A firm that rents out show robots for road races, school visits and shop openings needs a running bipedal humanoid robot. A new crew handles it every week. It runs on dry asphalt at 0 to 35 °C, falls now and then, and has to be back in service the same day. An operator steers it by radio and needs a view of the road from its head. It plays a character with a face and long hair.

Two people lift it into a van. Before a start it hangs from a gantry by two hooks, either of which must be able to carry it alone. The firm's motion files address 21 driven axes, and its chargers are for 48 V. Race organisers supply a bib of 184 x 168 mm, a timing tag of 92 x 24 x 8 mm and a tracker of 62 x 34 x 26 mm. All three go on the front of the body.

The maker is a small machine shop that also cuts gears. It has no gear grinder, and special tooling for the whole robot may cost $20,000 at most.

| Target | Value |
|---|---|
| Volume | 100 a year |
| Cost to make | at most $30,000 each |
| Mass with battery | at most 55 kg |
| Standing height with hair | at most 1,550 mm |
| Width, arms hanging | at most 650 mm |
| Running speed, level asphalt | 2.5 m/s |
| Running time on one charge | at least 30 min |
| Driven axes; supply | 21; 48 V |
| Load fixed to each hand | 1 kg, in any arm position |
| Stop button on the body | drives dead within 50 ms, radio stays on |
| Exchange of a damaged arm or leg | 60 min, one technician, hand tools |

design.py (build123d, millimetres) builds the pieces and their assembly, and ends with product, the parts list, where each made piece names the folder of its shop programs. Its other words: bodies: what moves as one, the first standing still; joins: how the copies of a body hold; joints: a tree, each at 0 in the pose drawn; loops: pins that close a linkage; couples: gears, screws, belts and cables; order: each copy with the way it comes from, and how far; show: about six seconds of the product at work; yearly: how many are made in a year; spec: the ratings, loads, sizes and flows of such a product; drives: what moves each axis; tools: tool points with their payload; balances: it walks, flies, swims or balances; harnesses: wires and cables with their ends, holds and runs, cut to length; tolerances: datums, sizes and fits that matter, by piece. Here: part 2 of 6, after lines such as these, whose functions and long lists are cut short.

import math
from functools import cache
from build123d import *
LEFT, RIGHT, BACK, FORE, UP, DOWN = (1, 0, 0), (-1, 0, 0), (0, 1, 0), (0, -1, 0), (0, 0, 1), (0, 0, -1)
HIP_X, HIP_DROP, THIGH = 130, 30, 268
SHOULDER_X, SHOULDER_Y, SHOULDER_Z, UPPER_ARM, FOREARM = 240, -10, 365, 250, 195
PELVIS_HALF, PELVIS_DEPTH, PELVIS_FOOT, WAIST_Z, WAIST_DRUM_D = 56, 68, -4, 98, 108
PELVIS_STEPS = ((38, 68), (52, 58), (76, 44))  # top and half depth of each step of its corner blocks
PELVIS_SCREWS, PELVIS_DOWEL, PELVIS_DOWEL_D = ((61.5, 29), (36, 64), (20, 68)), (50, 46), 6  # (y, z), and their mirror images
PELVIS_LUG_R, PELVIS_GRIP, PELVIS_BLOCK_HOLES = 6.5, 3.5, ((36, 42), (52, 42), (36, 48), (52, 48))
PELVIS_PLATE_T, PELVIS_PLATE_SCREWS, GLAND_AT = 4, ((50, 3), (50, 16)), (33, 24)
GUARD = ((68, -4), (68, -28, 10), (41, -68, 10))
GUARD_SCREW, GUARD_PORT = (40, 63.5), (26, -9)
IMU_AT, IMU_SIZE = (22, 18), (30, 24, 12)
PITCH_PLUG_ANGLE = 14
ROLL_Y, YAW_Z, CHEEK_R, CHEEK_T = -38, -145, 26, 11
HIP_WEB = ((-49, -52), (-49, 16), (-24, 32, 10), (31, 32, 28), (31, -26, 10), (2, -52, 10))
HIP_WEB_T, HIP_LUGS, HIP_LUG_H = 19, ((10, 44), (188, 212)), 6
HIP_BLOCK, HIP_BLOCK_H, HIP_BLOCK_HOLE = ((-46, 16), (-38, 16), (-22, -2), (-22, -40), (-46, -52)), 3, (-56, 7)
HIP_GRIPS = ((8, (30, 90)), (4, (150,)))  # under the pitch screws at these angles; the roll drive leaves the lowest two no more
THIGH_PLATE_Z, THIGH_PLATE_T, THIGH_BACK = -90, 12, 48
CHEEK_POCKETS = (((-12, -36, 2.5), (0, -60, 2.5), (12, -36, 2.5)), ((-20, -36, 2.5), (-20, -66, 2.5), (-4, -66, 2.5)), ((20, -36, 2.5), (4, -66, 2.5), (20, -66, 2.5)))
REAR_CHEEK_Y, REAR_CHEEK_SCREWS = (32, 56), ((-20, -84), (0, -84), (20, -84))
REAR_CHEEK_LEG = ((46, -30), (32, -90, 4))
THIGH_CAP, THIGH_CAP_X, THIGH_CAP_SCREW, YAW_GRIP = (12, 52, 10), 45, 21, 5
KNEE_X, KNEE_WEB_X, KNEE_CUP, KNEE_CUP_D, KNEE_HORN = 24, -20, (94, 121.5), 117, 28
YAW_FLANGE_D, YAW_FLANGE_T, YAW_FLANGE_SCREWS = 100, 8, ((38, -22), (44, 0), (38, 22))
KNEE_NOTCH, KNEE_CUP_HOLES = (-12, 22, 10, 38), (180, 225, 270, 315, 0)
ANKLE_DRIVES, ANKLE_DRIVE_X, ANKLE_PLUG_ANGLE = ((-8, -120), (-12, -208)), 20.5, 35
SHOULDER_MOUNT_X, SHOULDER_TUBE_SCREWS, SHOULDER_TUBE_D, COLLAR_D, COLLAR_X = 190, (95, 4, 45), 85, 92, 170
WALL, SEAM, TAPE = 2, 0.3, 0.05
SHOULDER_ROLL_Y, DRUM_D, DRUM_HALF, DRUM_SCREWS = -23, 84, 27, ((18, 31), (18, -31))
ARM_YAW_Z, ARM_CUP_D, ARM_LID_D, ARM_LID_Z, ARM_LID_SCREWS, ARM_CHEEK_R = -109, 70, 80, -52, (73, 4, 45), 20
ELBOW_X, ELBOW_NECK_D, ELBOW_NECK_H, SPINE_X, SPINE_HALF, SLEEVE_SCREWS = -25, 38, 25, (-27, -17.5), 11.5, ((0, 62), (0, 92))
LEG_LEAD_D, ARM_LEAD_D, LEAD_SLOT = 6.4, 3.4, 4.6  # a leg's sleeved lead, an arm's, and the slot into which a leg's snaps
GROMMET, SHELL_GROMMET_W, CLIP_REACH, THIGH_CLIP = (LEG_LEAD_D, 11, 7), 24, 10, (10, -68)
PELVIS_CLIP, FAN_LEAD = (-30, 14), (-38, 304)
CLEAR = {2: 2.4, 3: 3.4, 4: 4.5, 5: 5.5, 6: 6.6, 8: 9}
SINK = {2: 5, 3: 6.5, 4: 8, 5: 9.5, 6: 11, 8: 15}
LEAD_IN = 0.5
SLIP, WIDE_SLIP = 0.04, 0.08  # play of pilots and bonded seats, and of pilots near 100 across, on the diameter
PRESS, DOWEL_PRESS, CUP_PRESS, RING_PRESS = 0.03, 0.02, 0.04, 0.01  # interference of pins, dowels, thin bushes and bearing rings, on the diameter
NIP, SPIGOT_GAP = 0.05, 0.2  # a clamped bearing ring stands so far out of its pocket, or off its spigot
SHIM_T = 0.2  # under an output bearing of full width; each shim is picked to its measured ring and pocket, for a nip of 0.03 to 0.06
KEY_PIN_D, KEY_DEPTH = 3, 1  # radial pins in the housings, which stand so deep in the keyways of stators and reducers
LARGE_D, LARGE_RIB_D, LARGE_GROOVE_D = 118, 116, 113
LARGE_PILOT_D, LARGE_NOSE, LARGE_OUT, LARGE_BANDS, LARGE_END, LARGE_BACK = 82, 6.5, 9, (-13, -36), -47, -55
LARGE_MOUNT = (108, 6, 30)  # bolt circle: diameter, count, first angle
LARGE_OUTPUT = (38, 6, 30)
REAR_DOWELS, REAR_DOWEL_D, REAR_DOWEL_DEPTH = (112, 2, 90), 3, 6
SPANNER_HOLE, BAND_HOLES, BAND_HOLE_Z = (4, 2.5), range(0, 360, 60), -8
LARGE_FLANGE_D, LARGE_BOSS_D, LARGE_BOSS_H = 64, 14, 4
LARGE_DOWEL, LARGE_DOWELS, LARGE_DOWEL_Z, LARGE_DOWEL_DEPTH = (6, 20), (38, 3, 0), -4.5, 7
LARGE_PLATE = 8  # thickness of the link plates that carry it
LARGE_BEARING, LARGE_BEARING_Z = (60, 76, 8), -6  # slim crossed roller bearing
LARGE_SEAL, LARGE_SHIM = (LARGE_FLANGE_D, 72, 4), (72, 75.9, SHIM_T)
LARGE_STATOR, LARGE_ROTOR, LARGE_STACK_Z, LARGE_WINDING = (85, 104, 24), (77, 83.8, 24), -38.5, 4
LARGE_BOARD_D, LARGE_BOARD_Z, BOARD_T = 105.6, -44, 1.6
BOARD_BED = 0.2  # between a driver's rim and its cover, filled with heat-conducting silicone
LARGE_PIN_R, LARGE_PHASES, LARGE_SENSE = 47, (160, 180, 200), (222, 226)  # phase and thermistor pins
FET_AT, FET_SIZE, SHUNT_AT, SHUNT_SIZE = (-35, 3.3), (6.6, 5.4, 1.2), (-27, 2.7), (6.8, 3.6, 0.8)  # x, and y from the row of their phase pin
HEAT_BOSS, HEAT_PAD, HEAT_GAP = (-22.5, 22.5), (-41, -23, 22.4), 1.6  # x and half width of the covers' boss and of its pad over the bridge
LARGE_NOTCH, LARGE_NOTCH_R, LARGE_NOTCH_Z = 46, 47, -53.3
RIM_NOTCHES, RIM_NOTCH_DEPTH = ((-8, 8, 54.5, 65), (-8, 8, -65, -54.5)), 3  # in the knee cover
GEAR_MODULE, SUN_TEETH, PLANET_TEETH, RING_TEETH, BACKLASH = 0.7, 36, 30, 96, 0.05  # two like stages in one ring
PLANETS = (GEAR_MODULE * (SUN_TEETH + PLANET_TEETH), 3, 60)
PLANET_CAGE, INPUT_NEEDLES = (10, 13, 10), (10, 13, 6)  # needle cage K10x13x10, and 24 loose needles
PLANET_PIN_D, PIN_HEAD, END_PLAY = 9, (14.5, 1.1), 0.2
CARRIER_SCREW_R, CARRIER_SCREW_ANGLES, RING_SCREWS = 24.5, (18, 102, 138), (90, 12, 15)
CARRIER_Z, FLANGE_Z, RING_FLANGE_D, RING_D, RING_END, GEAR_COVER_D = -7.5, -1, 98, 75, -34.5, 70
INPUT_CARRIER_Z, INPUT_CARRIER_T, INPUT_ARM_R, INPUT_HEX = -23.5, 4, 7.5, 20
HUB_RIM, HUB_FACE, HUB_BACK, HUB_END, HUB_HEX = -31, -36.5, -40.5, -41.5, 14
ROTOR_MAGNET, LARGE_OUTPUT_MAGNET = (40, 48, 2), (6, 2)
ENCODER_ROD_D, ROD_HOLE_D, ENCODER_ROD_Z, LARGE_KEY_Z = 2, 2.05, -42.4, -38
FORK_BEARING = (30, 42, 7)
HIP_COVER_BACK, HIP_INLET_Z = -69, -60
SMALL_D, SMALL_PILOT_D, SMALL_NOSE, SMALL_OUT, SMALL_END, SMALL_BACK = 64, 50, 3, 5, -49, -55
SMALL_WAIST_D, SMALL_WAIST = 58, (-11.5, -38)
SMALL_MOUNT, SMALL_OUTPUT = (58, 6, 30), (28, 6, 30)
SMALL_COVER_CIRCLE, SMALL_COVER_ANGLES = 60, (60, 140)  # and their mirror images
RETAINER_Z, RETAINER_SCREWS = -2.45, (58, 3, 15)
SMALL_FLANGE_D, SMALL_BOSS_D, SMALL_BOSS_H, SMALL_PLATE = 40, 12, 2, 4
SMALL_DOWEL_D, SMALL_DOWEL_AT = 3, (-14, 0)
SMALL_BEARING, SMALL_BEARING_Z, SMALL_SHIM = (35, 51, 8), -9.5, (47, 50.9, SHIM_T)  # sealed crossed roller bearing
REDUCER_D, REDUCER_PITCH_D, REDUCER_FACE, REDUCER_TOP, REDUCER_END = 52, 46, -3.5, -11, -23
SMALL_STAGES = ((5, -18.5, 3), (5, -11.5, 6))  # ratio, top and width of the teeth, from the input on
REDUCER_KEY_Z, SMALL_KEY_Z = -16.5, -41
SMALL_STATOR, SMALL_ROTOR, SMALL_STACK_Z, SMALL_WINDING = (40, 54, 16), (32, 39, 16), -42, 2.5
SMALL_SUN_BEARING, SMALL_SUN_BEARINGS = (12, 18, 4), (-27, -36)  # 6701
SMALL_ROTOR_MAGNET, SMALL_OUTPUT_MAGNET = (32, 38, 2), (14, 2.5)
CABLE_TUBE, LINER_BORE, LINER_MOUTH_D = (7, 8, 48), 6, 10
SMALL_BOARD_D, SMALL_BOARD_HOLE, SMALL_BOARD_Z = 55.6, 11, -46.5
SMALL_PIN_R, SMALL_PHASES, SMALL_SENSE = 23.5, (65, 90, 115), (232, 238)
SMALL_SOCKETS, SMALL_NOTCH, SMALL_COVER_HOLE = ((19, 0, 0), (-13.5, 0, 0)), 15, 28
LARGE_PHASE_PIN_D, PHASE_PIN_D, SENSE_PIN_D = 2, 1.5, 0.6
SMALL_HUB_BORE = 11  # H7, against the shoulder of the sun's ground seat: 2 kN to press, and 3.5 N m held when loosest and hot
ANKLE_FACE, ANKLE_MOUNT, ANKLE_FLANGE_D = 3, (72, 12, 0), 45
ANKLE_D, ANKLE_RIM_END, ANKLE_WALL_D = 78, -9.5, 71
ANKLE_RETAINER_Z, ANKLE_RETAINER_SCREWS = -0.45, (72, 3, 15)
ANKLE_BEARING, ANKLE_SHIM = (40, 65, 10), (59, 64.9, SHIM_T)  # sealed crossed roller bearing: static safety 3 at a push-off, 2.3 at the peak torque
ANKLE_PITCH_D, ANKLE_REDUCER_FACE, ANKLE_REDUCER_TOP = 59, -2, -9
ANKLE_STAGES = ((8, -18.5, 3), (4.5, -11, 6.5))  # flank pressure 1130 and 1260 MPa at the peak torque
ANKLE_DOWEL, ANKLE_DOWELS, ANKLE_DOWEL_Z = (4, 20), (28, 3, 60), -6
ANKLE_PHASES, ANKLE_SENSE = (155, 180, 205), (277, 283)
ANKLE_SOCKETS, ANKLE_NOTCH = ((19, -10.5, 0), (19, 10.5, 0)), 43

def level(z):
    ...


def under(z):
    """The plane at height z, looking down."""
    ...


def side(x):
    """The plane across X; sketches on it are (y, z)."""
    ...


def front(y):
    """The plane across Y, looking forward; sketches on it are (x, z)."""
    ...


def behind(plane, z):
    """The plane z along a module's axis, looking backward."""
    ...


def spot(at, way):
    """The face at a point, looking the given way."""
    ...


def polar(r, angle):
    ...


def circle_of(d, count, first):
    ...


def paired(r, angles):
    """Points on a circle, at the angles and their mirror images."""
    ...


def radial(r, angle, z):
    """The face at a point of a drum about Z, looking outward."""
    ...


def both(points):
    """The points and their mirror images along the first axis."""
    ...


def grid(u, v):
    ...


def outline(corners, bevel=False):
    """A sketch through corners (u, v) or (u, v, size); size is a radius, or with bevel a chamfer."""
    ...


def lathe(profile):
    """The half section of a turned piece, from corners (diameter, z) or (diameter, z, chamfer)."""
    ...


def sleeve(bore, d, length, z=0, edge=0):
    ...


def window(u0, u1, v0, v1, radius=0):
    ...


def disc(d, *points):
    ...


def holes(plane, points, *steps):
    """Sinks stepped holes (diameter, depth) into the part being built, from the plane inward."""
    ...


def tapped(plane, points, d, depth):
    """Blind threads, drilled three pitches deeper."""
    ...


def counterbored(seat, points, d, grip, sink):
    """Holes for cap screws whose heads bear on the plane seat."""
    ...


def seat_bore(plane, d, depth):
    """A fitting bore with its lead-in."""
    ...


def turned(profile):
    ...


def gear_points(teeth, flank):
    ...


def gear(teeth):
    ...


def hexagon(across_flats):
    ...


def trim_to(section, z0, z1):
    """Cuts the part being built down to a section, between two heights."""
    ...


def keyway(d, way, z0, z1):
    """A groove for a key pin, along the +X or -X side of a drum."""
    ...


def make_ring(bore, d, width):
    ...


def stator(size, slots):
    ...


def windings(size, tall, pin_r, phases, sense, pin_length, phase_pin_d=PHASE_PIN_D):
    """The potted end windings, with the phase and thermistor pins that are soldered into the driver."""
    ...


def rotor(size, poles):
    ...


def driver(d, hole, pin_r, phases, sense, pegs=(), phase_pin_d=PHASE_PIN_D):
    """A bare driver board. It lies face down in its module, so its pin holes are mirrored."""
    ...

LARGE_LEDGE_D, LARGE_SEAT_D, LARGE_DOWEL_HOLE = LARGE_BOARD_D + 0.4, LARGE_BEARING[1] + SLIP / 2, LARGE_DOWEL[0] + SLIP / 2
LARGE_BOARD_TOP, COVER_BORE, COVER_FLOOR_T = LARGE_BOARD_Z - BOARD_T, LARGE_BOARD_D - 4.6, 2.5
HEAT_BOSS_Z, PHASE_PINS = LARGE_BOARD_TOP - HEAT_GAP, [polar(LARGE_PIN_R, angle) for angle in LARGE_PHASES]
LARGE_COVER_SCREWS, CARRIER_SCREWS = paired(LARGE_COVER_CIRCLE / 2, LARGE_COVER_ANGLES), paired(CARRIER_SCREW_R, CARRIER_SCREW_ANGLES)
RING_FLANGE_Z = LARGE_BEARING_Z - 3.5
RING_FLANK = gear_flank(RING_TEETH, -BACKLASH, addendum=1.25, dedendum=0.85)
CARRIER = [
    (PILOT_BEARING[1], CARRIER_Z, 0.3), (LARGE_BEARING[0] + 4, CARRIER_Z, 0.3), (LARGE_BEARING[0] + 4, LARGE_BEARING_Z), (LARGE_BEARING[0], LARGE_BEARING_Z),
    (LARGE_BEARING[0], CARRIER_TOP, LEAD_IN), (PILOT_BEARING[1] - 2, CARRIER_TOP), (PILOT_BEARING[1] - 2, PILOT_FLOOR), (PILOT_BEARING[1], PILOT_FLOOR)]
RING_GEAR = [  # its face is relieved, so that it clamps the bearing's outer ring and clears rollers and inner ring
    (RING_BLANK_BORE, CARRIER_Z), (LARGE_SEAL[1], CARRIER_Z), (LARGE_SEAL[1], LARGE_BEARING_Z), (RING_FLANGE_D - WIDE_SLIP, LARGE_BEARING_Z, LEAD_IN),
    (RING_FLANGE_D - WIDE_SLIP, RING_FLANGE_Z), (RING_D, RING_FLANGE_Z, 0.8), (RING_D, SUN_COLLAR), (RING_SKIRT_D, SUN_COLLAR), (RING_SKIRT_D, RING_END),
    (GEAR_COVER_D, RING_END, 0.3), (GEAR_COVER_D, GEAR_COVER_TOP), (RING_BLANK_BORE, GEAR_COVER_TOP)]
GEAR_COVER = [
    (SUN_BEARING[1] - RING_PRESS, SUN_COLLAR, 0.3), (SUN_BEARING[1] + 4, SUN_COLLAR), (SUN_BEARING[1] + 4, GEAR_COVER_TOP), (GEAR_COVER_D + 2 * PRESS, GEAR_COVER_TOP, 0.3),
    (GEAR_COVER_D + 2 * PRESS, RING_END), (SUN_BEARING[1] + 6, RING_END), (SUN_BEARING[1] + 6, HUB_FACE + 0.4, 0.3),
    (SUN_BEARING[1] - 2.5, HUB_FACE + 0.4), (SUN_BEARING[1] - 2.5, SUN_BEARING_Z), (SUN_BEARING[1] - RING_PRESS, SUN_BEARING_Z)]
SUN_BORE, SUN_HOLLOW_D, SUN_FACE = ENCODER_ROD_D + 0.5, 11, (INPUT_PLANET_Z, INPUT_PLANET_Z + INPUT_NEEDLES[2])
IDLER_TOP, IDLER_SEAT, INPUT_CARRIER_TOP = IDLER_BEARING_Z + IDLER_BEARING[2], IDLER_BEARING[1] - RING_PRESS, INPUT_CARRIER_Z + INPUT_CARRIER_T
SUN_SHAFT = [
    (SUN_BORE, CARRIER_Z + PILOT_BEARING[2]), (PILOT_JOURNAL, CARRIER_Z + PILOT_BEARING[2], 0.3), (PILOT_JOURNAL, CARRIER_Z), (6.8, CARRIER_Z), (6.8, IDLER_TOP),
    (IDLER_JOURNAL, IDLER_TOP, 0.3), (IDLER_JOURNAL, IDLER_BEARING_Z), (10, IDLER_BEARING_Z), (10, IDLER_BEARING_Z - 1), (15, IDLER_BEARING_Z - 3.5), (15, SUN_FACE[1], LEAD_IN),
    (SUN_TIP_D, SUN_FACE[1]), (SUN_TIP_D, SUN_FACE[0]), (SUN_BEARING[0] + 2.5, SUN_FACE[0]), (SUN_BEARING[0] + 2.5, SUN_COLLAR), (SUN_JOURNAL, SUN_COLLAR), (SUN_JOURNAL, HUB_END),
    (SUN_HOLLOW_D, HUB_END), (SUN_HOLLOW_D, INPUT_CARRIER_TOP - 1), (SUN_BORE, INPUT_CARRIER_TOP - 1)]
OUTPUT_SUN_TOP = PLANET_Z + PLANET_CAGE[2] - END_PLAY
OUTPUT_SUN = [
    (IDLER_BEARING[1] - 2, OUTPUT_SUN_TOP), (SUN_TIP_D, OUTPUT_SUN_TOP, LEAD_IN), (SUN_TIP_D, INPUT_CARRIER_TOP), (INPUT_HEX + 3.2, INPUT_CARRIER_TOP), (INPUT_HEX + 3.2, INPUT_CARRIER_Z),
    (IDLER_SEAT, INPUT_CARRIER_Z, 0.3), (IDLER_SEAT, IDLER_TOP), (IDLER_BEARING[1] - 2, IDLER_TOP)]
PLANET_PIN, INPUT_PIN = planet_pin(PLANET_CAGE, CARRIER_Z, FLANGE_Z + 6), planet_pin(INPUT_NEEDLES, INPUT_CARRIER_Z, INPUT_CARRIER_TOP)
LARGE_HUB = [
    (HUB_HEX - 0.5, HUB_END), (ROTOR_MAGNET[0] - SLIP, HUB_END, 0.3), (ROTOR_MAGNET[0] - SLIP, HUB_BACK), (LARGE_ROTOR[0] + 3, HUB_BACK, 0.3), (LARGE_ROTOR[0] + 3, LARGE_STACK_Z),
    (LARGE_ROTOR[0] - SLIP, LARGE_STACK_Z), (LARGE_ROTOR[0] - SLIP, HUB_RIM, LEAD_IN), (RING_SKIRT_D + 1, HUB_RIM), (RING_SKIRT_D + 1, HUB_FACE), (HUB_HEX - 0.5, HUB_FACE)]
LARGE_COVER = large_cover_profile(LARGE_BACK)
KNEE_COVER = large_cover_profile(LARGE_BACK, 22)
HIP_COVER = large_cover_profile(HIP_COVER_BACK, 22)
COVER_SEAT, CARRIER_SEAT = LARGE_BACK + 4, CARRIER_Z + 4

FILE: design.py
def make_carrier():
    with BuildPart() as carrier:
        revolve(lathe(CARRIER), Axis.Z)
        holes(under(CARRIER_Z), circle_of(*PLANETS), (PLANET_PIN_D, FLANGE_Z - CARRIER_Z))
        holes(under(CARRIER_Z), circle_of(*LARGE_DOWELS), (LARGE_DOWEL[0], FLANGE_Z - CARRIER_Z))
        counterbored(under(CARRIER_SEAT), CARRIER_SCREWS, 4, 4, CARRIER_SEAT - CARRIER_Z)
    return carrier.part


def make_ring_gear():
    """Its teeth are hardened like those of suns and planets; all are smoothed in the tumbler, for want of a gear grinder"""
    with BuildPart() as ring:
        revolve(lathe(RING_GEAR), Axis.Z)
        with BuildSketch():
            Polygon(*gear_points(RING_TEETH, RING_FLANK), align=None)
        extrude(amount=RING_END, mode=Mode.SUBTRACT)
        holes(level(LARGE_BEARING_Z), circle_of(*RING_SCREWS), (3, LARGE_BEARING_Z - RING_FLANGE_Z))
    return ring.part


def planet(needles):
    with BuildPart() as wheel:
        extrude(gear(PLANET_TEETH), needles[2])
        holes(level(needles[2]), [], needles[1:])
    return wheel.part


def make_planet():
    return planet(PLANET_CAGE)


def make_input_planet():
    return planet(INPUT_NEEDLES)


def make_sun_shaft():
    """The rotor's shaft, with the sun of the input stage."""
    with BuildPart() as shaft:
        revolve(lathe(SUN_SHAFT), Axis.Z)
        trim_to(gear(SUN_TEETH), *SUN_FACE)
        trim_to(hexagon(HUB_HEX - SLIP), HUB_END, HUB_FACE)
    return shaft.part


def make_output_sun():
    """It idles on the rotor's shaft and is turned by the input stage's carrier."""
    with BuildPart() as sun:
        revolve(lathe(OUTPUT_SUN), Axis.Z)
        trim_to(gear(SUN_TEETH), INPUT_CARRIER_TOP, OUTPUT_SUN_TOP)
        trim_to(hexagon(INPUT_HEX - SLIP), INPUT_CARRIER_Z, INPUT_CARRIER_TOP)
    return sun.part


def make_input_carrier():
    with BuildPart() as carrier:
        with BuildSketch(level(INPUT_CARRIER_Z)):
            Polygon(*circle_of(*PLANETS), align=None)
            offset(amount=INPUT_ARM_R)
            add(hexagon(INPUT_HEX), mode=Mode.SUBTRACT)
        extrude(amount=INPUT_CARRIER_T)
        holes(level(INPUT_CARRIER_TOP), circle_of(*PLANETS), (PLANET_PIN_D, INPUT_CARRIER_T))
    return carrier.part


def make_planet_pin():
    return turned(PLANET_PIN)


def make_input_pin():
    return turned(INPUT_PIN)


def make_gear_cover():
    return turned(GEAR_COVER)


def make_large_hub():
    with BuildPart() as hub:
        revolve(lathe(LARGE_HUB), Axis.Z)
        extrude(level(HUB_END) * hexagon(HUB_HEX), HUB_FACE - HUB_END, mode=Mode.SUBTRACT)
    return hub.part


def make_encoder_rod():
    return turned(sleeve(0, ENCODER_ROD_D, LARGE_OUT + LARGE_BOSS_H - ENCODER_ROD_Z, ENCODER_ROD_Z))


def dish(back):
    """Hollows the cover being built, but for the boss that takes the heat of the driver's bridge."""
    x, half = HEAT_BOSS
    with BuildSketch(mode=Mode.PRIVATE) as room:
        Circle(COVER_BORE / 2 - 0.2)
        add(window(-LARGE_D, x, -half, half, 1), mode=Mode.SUBTRACT)
        fillet([v for v in room.vertices() if v.X < HEAT_PAD[0]], 5.5)
    extrude(level(HEAT_BOSS_Z) * room.sketch, back + COVER_FLOOR_T - HEAT_BOSS_Z, mode=Mode.SUBTRACT)
    holes(level(HEAT_BOSS_Z), PHASE_PINS, (6, 2))


def make_heat_pad():
    """It is drawn as squeezed between the cover's boss and the bridge"""
    x0, x1, half = HEAT_PAD
    with BuildPart() as pad:
        extrude(level(HEAT_BOSS_Z) * window(x0, x1, -half, half), HEAT_GAP)
        for (x, aside), ways, (length, width, height) in ((FET_AT, (1, -1), FET_SIZE), (SHUNT_AT, (1,), SHUNT_SIZE)):
            with BuildSketch(under(LARGE_BOARD_TOP)):
                with Locations(*[(x, y + way * aside) for _, y in PHASE_PINS for way in ways]):
                    Rectangle(length, width)
            extrude(amount=height, mode=Mode.SUBTRACT)
    return pad.part


def large_cover(profile, dowels=False, notches=()):
    with BuildPart() as cover:
        revolve(lathe(profile), Axis.Z)
        dish(LARGE_BACK)
        counterbored(under(COVER_SEAT), LARGE_COVER_SCREWS, 4, LARGE_END - COVER_SEAT, COVER_SEAT - LARGE_BACK)
        if dowels:
            holes(level(LARGE_END), circle_of(*REAR_DOWELS), (REAR_DOWEL_D + SLIP, LARGE_END - LARGE_BACK))
        with BuildSketch(level(LARGE_NOTCH_Z)):
            with Locations((LARGE_D / 2, 0)):
                Rectangle(LARGE_D / 2, LARGE_NOTCH)
        extrude(amount=-LARGE_BACK, mode=Mode.SUBTRACT)
        extrude(window(LARGE_NOTCH_R, LARGE_D, -LARGE_NOTCH / 2, LARGE_NOTCH / 2), LARGE_BACK, mode=Mode.SUBTRACT)
        for notch in notches:
            extrude(under(LARGE_BACK) * window(*notch, 2), -RIM_NOTCH_DEPTH, mode=Mode.SUBTRACT)
    return cover.part


def make_large_cover():
    return large_cover(LARGE_COVER, dowels=True)


def make_knee_cover():
    return large_cover(KNEE_COVER, notches=RIM_NOTCHES)


def make_hip_cover():
    with BuildPart() as cover:
        revolve(lathe(HIP_COVER), Axis.Z)
        dish(HIP_COVER_BACK)
        counterbored(under(COVER_SEAT), LARGE_COVER_SCREWS, 4, LARGE_END - COVER_SEAT, COVER_SEAT - HIP_COVER_BACK)
        with BuildSketch(under(COVER_SEAT)):  # the screws' recesses open outward
            for x, y in LARGE_COVER_SCREWS:
                SlotCenterPoint((1.1 * x, 1.1 * y), (x, y), SINK[4])
        extrude(amount=COVER_SEAT - HIP_COVER_BACK, mode=Mode.SUBTRACT)
        holes(side(LARGE_D / 2), [(0, HIP_INLET_Z)], (GROMMET[1], 10))
    return cover.part


def make_large_stator():
    return stator(LARGE_STATOR, 24)


def make_large_windings():
    return windings(LARGE_STATOR, LARGE_WINDING, LARGE_PIN_R, LARGE_PHASES, LARGE_SENSE, LARGE_STACK_Z - LARGE_BOARD_Z + 3, LARGE_PHASE_PIN_D)


def make_large_rotor():
    return rotor(LARGE_ROTOR, 28)


def make_large_driver():
    return driver(LARGE_BOARD_D, 0, LARGE_PIN_R, LARGE_PHASES, LARGE_SENSE, phase_pin_d=LARGE_PHASE_PIN_D)


def make_output_seal():
    bore, d, width = LARGE_SEAL
    return turned([(bore, width), (d, width), (d, 0, 0.3), (d - 2, 0), (d - 2, width - 1), (bore + 3, width - 1), (bore + 1, 1), (bore, 1)])


def large_mount(plane):
    """Pilot bore and screw holes in the plate that carries a large module."""
    seat_bore(behind(plane, 0), LARGE_PILOT_D, LARGE_PLATE)
    counterbored(plane.offset(LARGE_PLATE - 3.5), circle_of(*LARGE_MOUNT), 4, LARGE_PLATE - 3.5, 3.5)


def large_output(plane, grip, beyond=0):
    """Pilot, dowel and screw holes in the link on a large module's output."""
    face = behind(plane, LARGE_OUT)
    seat_bore(face, LARGE_BOSS_D, grip + beyond)
    holes(face, circle_of(*LARGE_DOWELS), (LARGE_DOWEL_HOLE, LARGE_DOWEL_DEPTH if grip == CHEEK_T else grip + beyond))
    holes(face, circle_of(*LARGE_OUTPUT), (CLEAR[5], grip))
    if beyond:
        holes(face.offset(-grip), circle_of(*LARGE_OUTPUT), (SINK[5] + 1, beyond))


# ---------------------------------------------------------------- small joint module

SMALL_BEARING_TOP = SMALL_BEARING_Z + SMALL_BEARING[2]
SMALL_STACK_TOP = SMALL_STACK_Z + SMALL_STATOR[2]
SMALL_LEDGE_D = SMALL_BOARD_D + 0.4
SMALL_HUB_BACK, SMALL_HUB_FACE = SMALL_STACK_Z - 1, SMALL_STACK_Z + 4
SMALL_TUBE_Z, SMALL_BOARD_TOP = SMALL_BOARD_Z + 0.5, SMALL_BOARD_Z - BOARD_T
SMALL_FACE, SMALL_SPIGOT_END, SMALL_LIP_D, SMALL_SEAT_D = RETAINER_Z - NIP, REDUCER_FACE + SPIGOT_GAP, SMALL_SHIM[0], SMALL_BEARING[1] + SLIP / 2
ANKLE_BEARING_Z, ANKLE_SEAT_D, ANKLE_HOUSING_TOP = ANKLE_REDUCER_TOP + SHIM_T, ANKLE_BEARING[1] + SLIP / 2, ANKLE_RETAINER_Z - NIP
ANKLE_BEARING_TOP, ANKLE_SPIGOT_END = ANKLE_BEARING_Z + ANKLE_BEARING[2], ANKLE_REDUCER_FACE + SPIGOT_GAP
ANKLE_NOSE, ANKLE_OUT, ANKLE_DOWEL_HOLE = ANKLE_FACE + SMALL_NOSE, ANKLE_FACE + SMALL_OUT, ANKLE_DOWEL[0] + SLIP / 2
SMALL_COVER_SCREWS = paired(SMALL_COVER_CIRCLE / 2, SMALL_COVER_ANGLES)
RETAINER = [  # it is centred on the bearing's outer ring and clamps it
    (SMALL_FLANGE_D + 5, SMALL_NOSE), (SMALL_PILOT_D - SLIP, SMALL_NOSE, LEAD_IN), (SMALL_PILOT_D - SLIP, 0), (SMALL_D, 0, 0.3), (SMALL_D, RETAINER_Z),
    (SMALL_BEARING[1], RETAINER_Z, 0.3), (SMALL_BEARING[1], SMALL_BEARING_TOP), (SMALL_FLANGE_D + 5, SMALL_BEARING_TOP)]
ANKLE_RETAINER = [  # its face is relieved over rollers and inner ring
    (ANKLE_FLANGE_D + 1, ANKLE_NOSE), (SMALL_PILOT_D - SLIP, ANKLE_NOSE, LEAD_IN), (SMALL_PILOT_D - SLIP, ANKLE_FACE), (ANKLE_D, ANKLE_FACE, 0.3), (ANKLE_D, ANKLE_RETAINER_Z),
    (ANKLE_BEARING[1], ANKLE_RETAINER_Z, 0.3), (ANKLE_BEARING[1], ANKLE_BEARING_TOP), (ANKLE_SHIM[0] - 1, ANKLE_BEARING_TOP), (ANKLE_SHIM[0] - 1, ANKLE_BEARING_TOP + 0.4),
    (ANKLE_FLANGE_D + 1, ANKLE_BEARING_TOP + 0.4)]
MOTOR_CASE = [
    (SMALL_WAIST_D, SMALL_WAIST[1]), (SMALL_D, SMALL_WAIST[1]), (SMALL_D, SMALL_END),
    (SMALL_LEDGE_D, SMALL_END), (SMALL_LEDGE_D, SMALL_BOARD_Z), (SMALL_STATOR[1] + SLIP, SMALL_BOARD_Z, 0.3), (SMALL_STATOR[1] + SLIP, SMALL_STACK_TOP)]
SMALL_HOUSING = [
    (SMALL_SEAT_D, SMALL_FACE, LEAD_IN), (SMALL_D, SMALL_FACE, 0.3), (SMALL_D, SMALL_WAIST[0]), (SMALL_WAIST_D, SMALL_WAIST[0]), *MOTOR_CASE,
    (REDUCER_D + SLIP, SMALL_STACK_TOP, 0.3), (REDUCER_D + SLIP, REDUCER_TOP), (SMALL_LIP_D, REDUCER_TOP), (SMALL_LIP_D, SMALL_BEARING_Z - SHIM_T), (SMALL_SEAT_D, SMALL_BEARING_Z - SHIM_T)]
ANKLE_HOUSING = [  # reducer, shim and bearing lie in one bore
    (ANKLE_SEAT_D, ANKLE_HOUSING_TOP, LEAD_IN), (ANKLE_D, ANKLE_HOUSING_TOP, 0.3), (ANKLE_D, ANKLE_RIM_END), (ANKLE_WALL_D, ANKLE_RIM_END), (ANKLE_WALL_D, SMALL_STACK_TOP - 1),
    (SMALL_WAIST_D, SMALL_STACK_TOP - 1), *MOTOR_CASE, (REDUCER_D, SMALL_STACK_TOP), (REDUCER_D, REDUCER_END), (ANKLE_SEAT_D, REDUCER_END)]
SMALL_FLANGE = [  # short of the carrier, so that the link's screws clamp the bearing's inner ring
    (CABLE_TUBE[1] + SLIP, SMALL_SPIGOT_END, 0.3), (SMALL_BEARING[0] + RING_PRESS, SMALL_SPIGOT_END, 0.3), (SMALL_BEARING[0] + RING_PRESS, SMALL_BEARING_TOP), (SMALL_FLANGE_D, SMALL_BEARING_TOP),
    (SMALL_FLANGE_D, SMALL_OUT, LEAD_IN), (SMALL_BOSS_D - SLIP, SMALL_OUT), (SMALL_BOSS_D - SLIP, SMALL_OUT + SMALL_BOSS_H, 0.3), (CABLE_TUBE[1] + SLIP, SMALL_OUT + SMALL_BOSS_H, 1)]
ANKLE_FLANGE = [
    (0, ANKLE_SPIGOT_END), (ANKLE_BEARING[0] + RING_PRESS, ANKLE_SPIGOT_END, 0.3), (ANKLE_BEARING[0] + RING_PRESS, ANKLE_BEARING_TOP), (ANKLE_FLANGE_D, ANKLE_BEARING_TOP),
    (ANKLE_FLANGE_D, ANKLE_OUT, LEAD_IN), (SMALL_BOSS_D - SLIP, ANKLE_OUT), (SMALL_BOSS_D - SLIP, ANKLE_OUT + SMALL_BOSS_H, 0.3), (0, ANKLE_OUT + SMALL_BOSS_H)]
SMALL_HUB = [
    (SMALL_HUB_BORE, SMALL_HUB_BACK), (SMALL_ROTOR_MAGNET[0] - 4, SMALL_HUB_BACK), (SMALL_ROTOR_MAGNET[0] - 4, SMALL_HUB_BACK - 1), (SMALL_ROTOR_MAGNET[0] - SLIP, SMALL_HUB_BACK - 1, 0.3),
    (SMALL_ROTOR_MAGNET[0] - SLIP, SMALL_HUB_BACK), (SMALL_ROTOR_MAGNET[1], SMALL_HUB_BACK), (SMALL_ROTOR_MAGNET[1], SMALL_STACK_Z), (SMALL_ROTOR[0] - SLIP, SMALL_STACK_Z),
    (SMALL_ROTOR[0] - SLIP, SMALL_STACK_TOP - 4, LEAD_IN), (SMALL_ROTOR[0] - 4, SMALL_STACK_TOP - 4), (SMALL_ROTOR[0] - 4, SMALL_HUB_FACE), (SMALL_HUB_BORE, SMALL_HUB_FACE, 0.3)]
SMALL_RIM_Z = SMALL_BOARD_TOP - BOARD_BED
SMALL_COVER = [
    (SMALL_COVER_HOLE, SMALL_BACK + 1), (SMALL_BOARD_D - 1.6, SMALL_BACK + 1), (SMALL_BOARD_D - 1.6, SMALL_RIM_Z), (SMALL_LEDGE_D - SLIP, SMALL_RIM_Z, 0.3),
    (SMALL_LEDGE_D - SLIP, SMALL_END), (SMALL_D, SMALL_END), (SMALL_D, SMALL_BACK, LEAD_IN), (SMALL_COVER_HOLE, SMALL_BACK)]
CLOSED_COVER = [(0, SMALL_BACK + 1), *SMALL_COVER[1:-1], (0, SMALL_BACK)]
SMALL_COVER_SEAT = SMALL_BACK + 2.5
REDUCER_KEYS = [radial(REDUCER_D / 2 - KEY_DEPTH, angle, REDUCER_KEY_Z) for angle in (0, 180)]
ANKLE_KEYS = [radial(ANKLE_BEARING[1] / 2 - KEY_DEPTH, angle, REDUCER_KEY_Z) for angle in (0, 180)]
SMALL_KEY = radial(SMALL_STATOR[1] / 2 - KEY_DEPTH, 180, SMALL_KEY_Z)
TUBE_TOP, COUNTERSINK_D = SMALL_TUBE_Z + CABLE_TUBE[2], 4.6
RETAINER_SEAT = (2.24 * 2 - COUNTERSINK_D) / 2  # an ISO 10642 head lies just under the face


def small_housing(profile, mount, retainer_screws, keys):
    face = level(profile[0][1])
    with BuildPart() as housing:
        revolve(lathe(profile), Axis.Z)
        tapped(face, circle_of(*mount), 3, 6)
        tapped(face, circle_of(*retainer_screws), 2, 5.5)
        tapped(under(SMALL_END), SMALL_COVER_SCREWS, 2, 5.5)
        for tip in (*keys, SMALL_KEY):
            extrude(tip * disc(KEY_PIN_D), 8, mode=Mode.SUBTRACT)
        extrude(level(SMALL_BOARD_TOP) * window(0, SMALL_D, -ANKLE_NOTCH / 2, ANKLE_NOTCH / 2), -2, mode=Mode.SUBTRACT)  # way of the plugs
    return housing.part


def make_small_housing():
    return small_housing(SMALL_HOUSING, SMALL_MOUNT, RETAINER_SCREWS, REDUCER_KEYS)


def make_ankle_housing():
    return small_housing(ANKLE_HOUSING, ANKLE_MOUNT, ANKLE_RETAINER_SCREWS, ANKLE_KEYS)


def retainer(profile, z, mount, screws):
    with BuildPart() as ring:
        revolve(lathe(profile), Axis.Z)
        holes(level(z), circle_of(*mount), (CLEAR[3], SMALL_PLATE))
        with Locations(*[(x, y, z) for x, y in circle_of(*screws)]):
            CounterSinkHole(CLEAR[2] / 2, COUNTERSINK_D / 2, counter_sink_angle=90)
    return ring.part


def make_bearing_retainer():
    return retainer(RETAINER, 0, SMALL_MOUNT, RETAINER_SCREWS)


def make_ankle_retainer():
    return retainer(ANKLE_RETAINER, ANKLE_FACE, ANKLE_MOUNT, ANKLE_RETAINER_SCREWS)


def make_small_flange():
    with BuildPart() as flange:
        revolve(lathe(SMALL_FLANGE), Axis.Z)
        holes(level(SMALL_OUT), circle_of(*SMALL_OUTPUT), (CLEAR[4], SMALL_OUT - REDUCER_FACE))
        holes(level(SMALL_OUT), [SMALL_DOWEL_AT], (SMALL_DOWEL_D, SMALL_OUT - REDUCER_FACE))
    return flange.part


def make_ankle_flange():
    with BuildPart() as flange:
        revolve(lathe(ANKLE_FLANGE), Axis.Z)
        holes(level(ANKLE_OUT), circle_of(*SMALL_OUTPUT), (CLEAR[4], ANKLE_OUT - ANKLE_REDUCER_FACE))
        holes(level(ANKLE_OUT), circle_of(*ANKLE_DOWELS), (ANKLE_DOWEL[0] - DOWEL_PRESS, ANKLE_OUT - ANKLE_REDUCER_FACE))
        holes(under(ANKLE_REDUCER_FACE), [], (ROD_HOLE_D, ANKLE_OUT + SMALL_BOSS_H - ANKLE_REDUCER_FACE))
    return flange.part


def make_small_hub():
    return turned(SMALL_HUB)

def small_cover(profile, notch, roof_end):
    """The notch for the plugs is open to the back from roof_end outward, so that a finger reaches them."""
    with BuildPart() as cover:
        revolve(lathe(profile), Axis.Z)
        counterbored(under(SMALL_COVER_SEAT), SMALL_COVER_SCREWS, 2, SMALL_END - SMALL_COVER_SEAT, SMALL_COVER_SEAT - SMALL_BACK)
        extrude(level(SMALL_BACK + 1) * window(0, SMALL_D, -notch / 2, notch / 2), -SMALL_BACK, mode=Mode.SUBTRACT)
        extrude(window(roof_end, SMALL_D, -notch / 2, notch / 2, 3.5), SMALL_BACK, mode=Mode.SUBTRACT)
    return cover.part


def make_small_cover():
    return small_cover(SMALL_COVER, SMALL_NOTCH, SMALL_SOCKETS[0][0] - 2)


def make_closed_cover():
    return small_cover(CLOSED_COVER, ANKLE_NOTCH, ANKLE_SOCKETS[0][0])


def make_cable_tube():
    return make_ring(*CABLE_TUBE)


def make_tube_liner():
    """Its flared mouth keeps the wires off the edges of tube and driver"""
    d = CABLE_TUBE[0] + 2 * CUP_PRESS
    return turned([(LINER_BORE, TUBE_TOP), (d, TUBE_TOP), (d, SMALL_BOARD_Z), (LINER_MOUTH_D, SMALL_BOARD_TOP), (LINER_MOUTH_D - 1, SMALL_BOARD_TOP), (LINER_BORE, SMALL_BOARD_Z)])


def make_lead_bush():
    """It grips the wires where they leave the hollow shaft, and is drawn with its slit shut"""
    return turned(sleeve(ARM_LEAD_D, CABLE_TUBE[1] + 2 * SLIP, SMALL_OUT + SMALL_BOSS_H - TUBE_TOP, TUBE_TOP, LEAD_IN))


def make_reducer_ring(d, pitch_d, top):
    """Ring gear and rear wall of a bought two-stage reducer, with the seats of the rotor's bearings."""
    _, seat, width = SMALL_SUN_BEARING
    near, far = SMALL_SUN_BEARINGS
    with BuildPart() as ring:
        revolve(lathe([(pitch_d, top), (d, top, 0.3), (d, REDUCER_END, 0.3), (seat + 5, REDUCER_END), (seat + 5, far), (seat - RING_PRESS, far),
                       (seat - RING_PRESS, far + width), (seat - 2, far + width), (seat - 2, near), (seat, near), (seat, REDUCER_END + 1), (pitch_d, REDUCER_END + 1)]), Axis.Z)
        for way in (1, -1):
            keyway(d, way, REDUCER_END, top)
    return ring.part


def reducer_carrier(face, bore, shoulder_d, shoulder, pitch_d, stages, dowels, dowel_hole):
    """Its output carrier, with the planets of both stages at their pitch circles."""
    back = stages[1][1] + 0.5
    with BuildPart() as carrier:
        revolve(lathe([(9, face), (bore, face, 0.3), (bore, shoulder), (shoulder_d, shoulder), (shoulder_d, back), (9, back)]), Axis.Z)
        for ratio, top, width in stages:
            planet_d = (pitch_d - pitch_d / (ratio - 1)) / 2
            planets = circle_of(pitch_d - planet_d, 3, 0)
            extrude(level(top) * disc(planet_d - 0.25, *planets), -width)
        extrude(level(back) * disc(6, *planets), -10)
        holes(level(face), circle_of(*SMALL_OUTPUT), (4, face - back))
        holes(level(face), dowels, dowel_hole)
    return carrier.part


def make_reducer_carrier():
    return reducer_carrier(REDUCER_FACE, SMALL_BEARING[0], SMALL_FLANGE_D, SMALL_BEARING_Z, REDUCER_PITCH_D, SMALL_STAGES, [SMALL_DOWEL_AT], (SMALL_DOWEL_D, 4.5))


def make_ankle_reducer_carrier():
    hole = (ANKLE_DOWEL[0] + 1.5 * SLIP, ANKLE_REDUCER_FACE - ANKLE_DOWEL_Z)  # the dowels are tight in the flange alone
    return reducer_carrier(ANKLE_REDUCER_FACE, ANKLE_BEARING[0], ANKLE_FLANGE_D, ANKLE_BEARING_Z, ANKLE_PITCH_D, ANKLE_STAGES, circle_of(*ANKLE_DOWELS), hole)


def make_reducer_sun(pitch_d, stages, core_d):
    """Its hollow sun shaft, which carries the rotor."""
    (ratio, top, _), _ = stages
    d, bore, collar, sun, seat = SMALL_SUN_BEARING[0], core_d + 0.6, SMALL_SUN_BEARINGS[0] + SMALL_SUN_BEARING[2], pitch_d / (ratio - 1), SMALL_HUB_BORE + CUP_PRESS
    with BuildPart() as shaft:
        revolve(lathe([(bore, top), (sun, top), (sun, collar + 1), (d + 1.5, collar + 1), (d + 1.5, collar), (d, collar), (d, SMALL_HUB_FACE),
                       (seat, SMALL_HUB_FACE), (seat, SMALL_HUB_BACK, 0.3), (bore, SMALL_HUB_BACK)]), Axis.Z)
        holes(under(SMALL_HUB_BACK), [], (LARGE_OUTPUT_MAGNET[0] + 2, 2))  # room for an ankle's output magnet
    return shaft.part


def make_small_stator():
    return stator(SMALL_STATOR, 18)


def make_small_windings():
    return windings(SMALL_STATOR, SMALL_WINDING, SMALL_PIN_R, SMALL_PHASES, SMALL_SENSE, SMALL_STACK_Z - SMALL_BOARD_Z + 3)


def make_ankle_windings():
    return windings(SMALL_STATOR, SMALL_WINDING, SMALL_PIN_R, ANKLE_PHASES, ANKLE_SENSE, SMALL_STACK_Z - SMALL_BOARD_Z + 3)


def make_small_rotor():
    return rotor(SMALL_ROTOR, 20)


def make_small_driver():
    pegs = [(x - 3.22, y + aside) for x, y, _ in SMALL_SOCKETS for aside in (-3.75, 3.75)]  # of the Nano-Fit sockets
    return driver(SMALL_BOARD_D, SMALL_BOARD_HOLE, SMALL_PIN_R, SMALL_PHASES, SMALL_SENSE, pegs)


def make_ankle_driver():
    return driver(SMALL_BOARD_D, 0, SMALL_PIN_R, ANKLE_PHASES, ANKLE_SENSE)


def small_mount(plane, screws=SMALL_MOUNT):
    """Pilot bore and screw holes in the plate that carries a small module."""
    seat_bore(behind(plane, 0), SMALL_PILOT_D, SMALL_PLATE)
    holes(plane.offset(SMALL_PLATE), circle_of(*screws), (6.1, 1.5), (CLEAR[3], SMALL_PLATE))


def small_output(plane, grip, beyond=0):
    """Pilot, dowel and screw holes in the link on a small module's output."""
    face = behind(plane, SMALL_OUT)
    seat_bore(face, SMALL_BOSS_D, grip + beyond)
    holes(face, [SMALL_DOWEL_AT], (SMALL_DOWEL_D + SLIP, grip + beyond))
    holes(face, circle_of(*SMALL_OUTPUT), (CLEAR[4], grip))
    if beyond:
        holes(face.offset(-grip), circle_of(*SMALL_OUTPUT), (SINK[4], beyond))


# ---------------------------------------------------------------- where the modules lie
# A drive's plane is its mounting face in the link that carries it; an output's is the same face in the link that it turns.

WAIST_DRIVE = Plane((0, 0, WAIST_Z), FORE, DOWN)
HIP_PITCH_DRIVE = Plane((PELVIS_HALF, 0, 0), (0, *polar(1, 180 - PITCH_PLUG_ANGLE)), LEFT)
HIP_PITCH_OUT = Plane((PELVIS_HALF - HIP_X, 0, 0), UP, LEFT)
HIP_ROLL_DRIVE, HIP_ROLL_OUT = Plane((0, ROLL_Y, -HIP_DROP), UP, FORE), Plane((0, ROLL_Y, 0), DOWN, FORE)
HIP_YAW_DRIVE, HIP_YAW_OUT = Plane((0, 0, YAW_Z), BACK, DOWN), Plane((0, 0, YAW_Z + THIGH), BACK, DOWN)
KNEE_DRIVE, KNEE_OUT = Plane((KNEE_X, 0, 0), UP, LEFT), Plane((KNEE_X, 0, 0), DOWN, LEFT)
UPPER_ANKLE_DRIVE = Plane((ANKLE_DRIVE_X, *ANKLE_DRIVES[0]), (0, *polar(1, 270 - ANKLE_PLUG_ANGLE)), LEFT)
LOWER_ANKLE_DRIVE = Plane((-ANKLE_DRIVE_X, *ANKLE_DRIVES[1]), (0, *polar(1, 90 + ANKLE_PLUG_ANGLE)), RIGHT)
SHOULDER_PITCH_DRIVE = Plane((SHOULDER_MOUNT_X, SHOULDER_Y, SHOULDER_Z), DOWN, LEFT)
SHOULDER_PITCH_OUT = Plane((SHOULDER_MOUNT_X - SHOULDER_X, 0, 0), BACK, LEFT)
SHOULDER_ROLL_DRIVE, SHOULDER_ROLL_OUT = Plane((0, SHOULDER_ROLL_Y, 0), RIGHT, FORE), Plane((0, SHOULDER_ROLL_Y, 0), UP, FORE)
ARM_YAW_DRIVE, ARM_YAW_OUT = Plane((0, 0, ARM_YAW_Z), BACK, DOWN), Plane((0, 0, ARM_YAW_Z + UPPER_ARM), LEFT, DOWN)
ELBOW_DRIVE = Plane((ELBOW_X, 0, 0), UP, RIGHT)


def other_hand(piece):
    with BuildPart() as mirrored:
        mirror(piece, Plane.YZ)
    return mirrored.part


# ---------------------------------------------------------------- pelvis

PELVIS_TOP = WAIST_Z - LARGE_OUT


def make_pelvis_frame():
    with BuildPart() as frame:
        for top, depth in PELVIS_STEPS:
            with BuildSketch(level(PELVIS_FOOT)) as plan:
                Rectangle(2 * PELVIS_HALF, 2 * depth)
                if WAIST_DRUM_D / 2 < depth < PELVIS_DEPTH:
                    Rectangle(64, 2 * depth, mode=Mode.SUBTRACT)
                Circle(WAIST_DRUM_D / 2)
                if nooks := [v for v in plan.vertices() if abs(math.hypot(v.X, v.Y) - WAIST_DRUM_D / 2) < 0.01]:
                    fillet(nooks, 6.5)
            extrude(amount=top - PELVIS_FOOT)
        extrude(disc(WAIST_DRUM_D), PELVIS_TOP)
        revolve(lathe(sleeve(LARGE_FLANGE_D + 2, WAIST_DRUM_D - 10, 25, PELVIS_TOP - 25)), Axis.Z, mode=Mode.SUBTRACT)
        with BuildSketch(side(0)):  # the saddle takes both pitch drives
            with Locations((0, -LARGE_D / 2)):
                SlotCenterToCenter(LARGE_D, LARGE_D + 0.4, rotation=90)
        extrude(amount=PELVIS_HALF, both=True, mode=Mode.SUBTRACT)
        extrude(front(-PELVIS_DEPTH) * window(-43, 43, 6, 35, 5.5), -24, mode=Mode.SUBTRACT)  # room for the leads
        extrude(level(PELVIS_FOOT) * window(-15, 15, -PELVIS_DEPTH - 9, PELVIS_DEPTH + 9), 14, mode=Mode.SUBTRACT)
        large_output(WAIST_DRIVE, CHEEK_T, 30)
        for way in (1, -1):
            flank = Plane((way * PELVIS_HALF, 0, 0), (0, way, 0), (way, 0, 0))
            tapped(flank, both(PELVIS_SCREWS), 5, 9.5)
            holes(flank, both([PELVIS_DOWEL]), (PELVIS_DOWEL_D, LARGE_PLATE))
        tapped(under(PELVIS_FOOT), grid(*GUARD_SCREW), 3, 6.5)
        tapped(front(-PELVIS_DEPTH), both(PELVIS_PLATE_SCREWS), 3, 5)
        holes(front(-PELVIS_STEPS[2][1]), both([(48, 71)]), (6, 4))
        holes(front(-PELVIS_STEPS[1][1]), both(PELVIS_BLOCK_HOLES), SPANNER_HOLE)
        for x in (-11, 11):
            tapped(spot((IMU_AT[0] + x, PELVIS_DEPTH, IMU_AT[1] + 6), BACK), [], 3, 6)
        tapped(spot((PELVIS_CLIP[0], PELVIS_DEPTH, PELVIS_CLIP[1]), BACK), [], 4, 7)
    return frame.part


def lug_round(points):
    """A lug that stands out from a ring and takes in two holes."""
    with BuildSketch(mode=Mode.PRIVATE) as sketch:
        add(outline([*points, *((0.8 * u, 0.8 * v) for u, v in reversed(points))]))
        offset(amount=PELVIS_LUG_R)
    return sketch.sketch


@cache
def make_left_pelvis_side():
    """The ring that carries a hip pitch drive."""
    with BuildPart() as plate:
        with BuildSketch(side(PELVIS_HALF)) as ring:
            Circle(LARGE_D / 2 + 5)
            for lug in ((PELVIS_SCREWS[0], PELVIS_DOWEL), PELVIS_SCREWS[1:]):
                for way in (1, -1):
                    add(lug_round([(way * y, z) for y, z in lug]))
            fillet([v for v in ring.vertices() if abs(math.hypot(v.X, v.Y) - LARGE_D / 2 - 5) < 0.01 and v.Y > 1], 3.5)
        extrude(amount=LARGE_PLATE)
        large_mount(HIP_PITCH_DRIVE)
        counterbored(side(PELVIS_HALF + PELVIS_GRIP), both(PELVIS_SCREWS), 5, PELVIS_GRIP, LARGE_PLATE - PELVIS_GRIP)
        for at in both([PELVIS_DOWEL]):
            seat_bore(spot((PELVIS_HALF, *at), RIGHT), PELVIS_DOWEL_D + SLIP / 2, LARGE_PLATE)
    return plate.part


def make_right_pelvis_side():
    return other_hand(make_left_pelvis_side())


def make_pelvis_plate():
    with BuildPart() as plate:
        face = front(-PELVIS_DEPTH - PELVIS_PLATE_T)
        extrude(face * window(-PELVIS_HALF, PELVIS_HALF, PELVIS_FOOT, PELVIS_STEPS[0][0], 2), -PELVIS_PLATE_T)
        extrude(face * window(-19, 19, 10, 34, 3.5), -PELVIS_PLATE_T, mode=Mode.SUBTRACT)
        holes(face, both([GLAND_AT]), (12, PELVIS_PLATE_T))  # M12 x 1.5 for cable glands
        holes(face, both(PELVIS_PLATE_SCREWS), (CLEAR[3], PELVIS_PLATE_T))
    return plate.part


def make_pelvis_guard():
    with BuildPart() as guard:
        extrude(side(0) * outline(both(GUARD)), PELVIS_HALF - SEAM, both=True)
        room = [(y - WALL, z + WALL, *r) for y, z, *r in GUARD]
        extrude(side(0) * outline(both(room)), PELVIS_HALF - SEAM - WALL, both=True, mode=Mode.SUBTRACT)
        for x, y in grid(*GUARD_SCREW):
            extrude(level(PELVIS_FOOT) * window(x - 7, x + 7, y - 4, y + 4), -5)
        extrude(side(0) * disc(LARGE_D + 1.5), PELVIS_HALF, both=True, mode=Mode.SUBTRACT)
        holes(under(PELVIS_FOOT - 45), grid(*GUARD_SCREW), (6.5, 40), (CLEAR[3], 45))
        for x, y in grid(*GUARD_SCREW):  # the screws' wells open squarely into the slope
            extrude(level(GUARD[1][1] + 3) * window(x - 2.5, x + 2.5, y, 2 * y), -20, mode=Mode.SUBTRACT)
        holes(front(-PELVIS_DEPTH), [GUARD_PORT], (4, 2 * WALL))
        extrude(front(40) * window(-27, 27, -58, -34, 4), -40, mode=Mode.SUBTRACT)  # way of the leads
    return guard.part


# ---------------------------------------------------------------- hip and thigh

@cache
def make_left_hip_bracket():
    inner, face = HIP_PITCH_OUT.origin.X + LARGE_OUT, ROLL_Y - LARGE_PLATE
    with BuildPart() as bracket:
        extrude(side(inner) * outline(HIP_WEB), HIP_WEB_T)
        extrude(front(ROLL_Y) * disc(LARGE_D + 1, (0, -HIP_DROP)), -LARGE_D, mode=Mode.SUBTRACT)
        extrude(front(ROLL_Y) * disc(LARGE_D + 1, (0, -HIP_DROP)), LARGE_PLATE)
        extrude(front(ROLL_Y) * window(inner, 0, HIP_WEB[0][1], HIP_WEB[1][1]), LARGE_PLATE)
        for first, last in HIP_LUGS:  # hard stops of the roll axis
            with BuildSketch(front(face)):
                with Locations((0, -HIP_DROP)):
                    Polygon(polar(45, first), polar(70, first), polar(70, last), polar(45, last), align=None)
                    Circle((LARGE_D + 1) / 2, mode=Mode.INTERSECT)
            extrude(amount=HIP_LUG_H)
        extrude(front(face) * (outline(HIP_BLOCK) - disc(LARGE_PILOT_D + 6, (0, -HIP_DROP))), HIP_BLOCK_H)
        holes(front(face - HIP_BLOCK_H), [HIP_BLOCK_HOLE], (SINK[4], 2 * HIP_BLOCK_H))
        holes(HIP_ROLL_DRIVE.offset(LARGE_PLATE + HIP_BLOCK_H), circle_of(*LARGE_MOUNT), (SINK[4], HIP_BLOCK_H))
        large_mount(HIP_ROLL_DRIVE)
        (grip, _), (short, angles) = HIP_GRIPS
        large_output(HIP_PITCH_OUT, grip, HIP_WEB_T)
        holes(behind(HIP_PITCH_OUT, LARGE_OUT + short), paired(LARGE_OUTPUT[0] / 2, angles), (SINK[5] + 1, HIP_WEB_T))
    return bracket.part


def make_right_hip_bracket():
    return other_hand(make_left_hip_bracket())


def make_thigh_fork():
    inner, top = ROLL_Y - LARGE_OUT, THIGH_PLATE_Z + THIGH_PLATE_T
    with BuildPart() as fork:
        with BuildSketch(level(THIGH_PLATE_Z)):
            Circle(LARGE_D / 2)
            add(outline(both([(CHEEK_R + 8, inner - CHEEK_T), (50, -29)])))
            add(window(-60, 60, -70, inner - CHEEK_T), mode=Mode.SUBTRACT)
            add(window(-60, 60, THIGH_BACK, 70), mode=Mode.SUBTRACT)
        extrude(amount=THIGH_PLATE_T)
        extrude(front(inner) * outline(both([(CHEEK_R + 8, top - 1), (CHEEK_R + 8, top), (CHEEK_R, top, 8), (CHEEK_R, CHEEK_R, CHEEK_R)])), CHEEK_T)
        for corners in CHEEK_POCKETS:
            extrude(front(inner - CHEEK_T) * outline(corners), -3, mode=Mode.SUBTRACT)
        extrude(front(inner - CHEEK_T) * window(-21, 21, THIGH_PLATE_Z + 3, top + 4, 3), -6, mode=Mode.SUBTRACT)
        extrude(under(THIGH_PLATE_Z) * window(-42, 42, -30, 36, 22), 4 - THIGH_PLATE_T, mode=Mode.SUBTRACT)
        large_output(HIP_ROLL_OUT, CHEEK_T)
        counterbored(behind(HIP_YAW_DRIVE, LARGE_BACK - YAW_GRIP), LARGE_COVER_SCREWS, 4, YAW_GRIP, THIGH_PLATE_T - YAW_GRIP)
        holes(HIP_YAW_DRIVE.offset(LARGE_BACK), circle_of(*REAR_DOWELS), (REAR_DOWEL_D + SLIP, THIGH_PLATE_T))
        holes(level(top), grid(THIGH_CAP_X, THIGH_CAP_SCREW), (3, THIGH_PLATE_T))
        for x, z in REAR_CHEEK_SCREWS:
            tapped(spot((x, THIGH_BACK, z), BACK), [], 5, 10)
    return fork.part


def make_thigh_cap():
    """The black cover on the outer side of the fork's plate."""
    width, length, height = THIGH_CAP
    with BuildPart() as cap:
        extrude(window(-width / 2, width / 2, -length / 2, length / 2, 5), height)
        fillet(cap.faces().sort_by(Axis.Z)[-1].edges(), 2.5)
        extrude(window(WALL - width / 2, width / 2 - WALL, 6 - THIGH_CAP_SCREW, THIGH_CAP_SCREW - 6, 2), height - WALL, mode=Mode.SUBTRACT)
        counterbored(level(height - 2), [(0, -THIGH_CAP_SCREW), (0, THIGH_CAP_SCREW)], 3, height - 2, 2)
    return cap.part


def make_rear_cheek():
    near, far = REAR_CHEEK_Y
    with BuildPart() as cheek:
        extrude(front(far) * disc(LARGE_RIB_D), far - near)
        with BuildSketch(front(far)) as leg:
            Circle(LARGE_RIB_D / 2)
            add(outline(both(REAR_CHEEK_LEG)))
            fillet([v for v in leg.vertices() if abs(math.hypot(v.X, v.Y) - LARGE_RIB_D / 2) < 0.01 and v.Y < -1], 12)
        extrude(amount=far - THIGH_BACK)
        extrude(front(far) * disc(LARGE_RIB_D - 6), far - near - 9, mode=Mode.SUBTRACT)
        with BuildSketch(front(near + 9)):
            with PolarLocations(40, 6):
                Circle(13)
        extrude(amount=7, mode=Mode.SUBTRACT)
        seat_bore(front(near), FORK_BEARING[1], FORK_BEARING[2])
        holes(front(near), [], (FORK_BEARING[1] - 5, 9))
        holes(front(THIGH_BACK), REAR_CHEEK_SCREWS, (CLEAR[5], far - THIGH_BACK))
        holes(front(THIGH_BACK), [THIGH_CLIP], (4, far - THIGH_BACK))
    return cheek.part


# ---------------------------------------------------------------- knee

YAW_FACE = HIP_YAW_OUT.origin.Z - LARGE_OUT
YAW_FLANGE = sleeve(0, YAW_FLANGE_D - WIDE_SLIP, YAW_FLANGE_T, YAW_FACE - YAW_FLANGE_T, LEAD_IN)
KNEE_CUP_SPOTS = [radial(KNEE_CUP_D / 2, angle, KNEE_CUP[0] + 5) for angle in KNEE_CUP_HOLES]


def make_yaw_flange():
    with BuildPart() as flange:
        revolve(lathe(YAW_FLANGE), Axis.Z)
        large_output(HIP_YAW_OUT, YAW_FLANGE_T)
        holes(level(YAW_FACE), both(YAW_FLANGE_SCREWS), (5, YAW_FLANGE_T))
    return flange.part
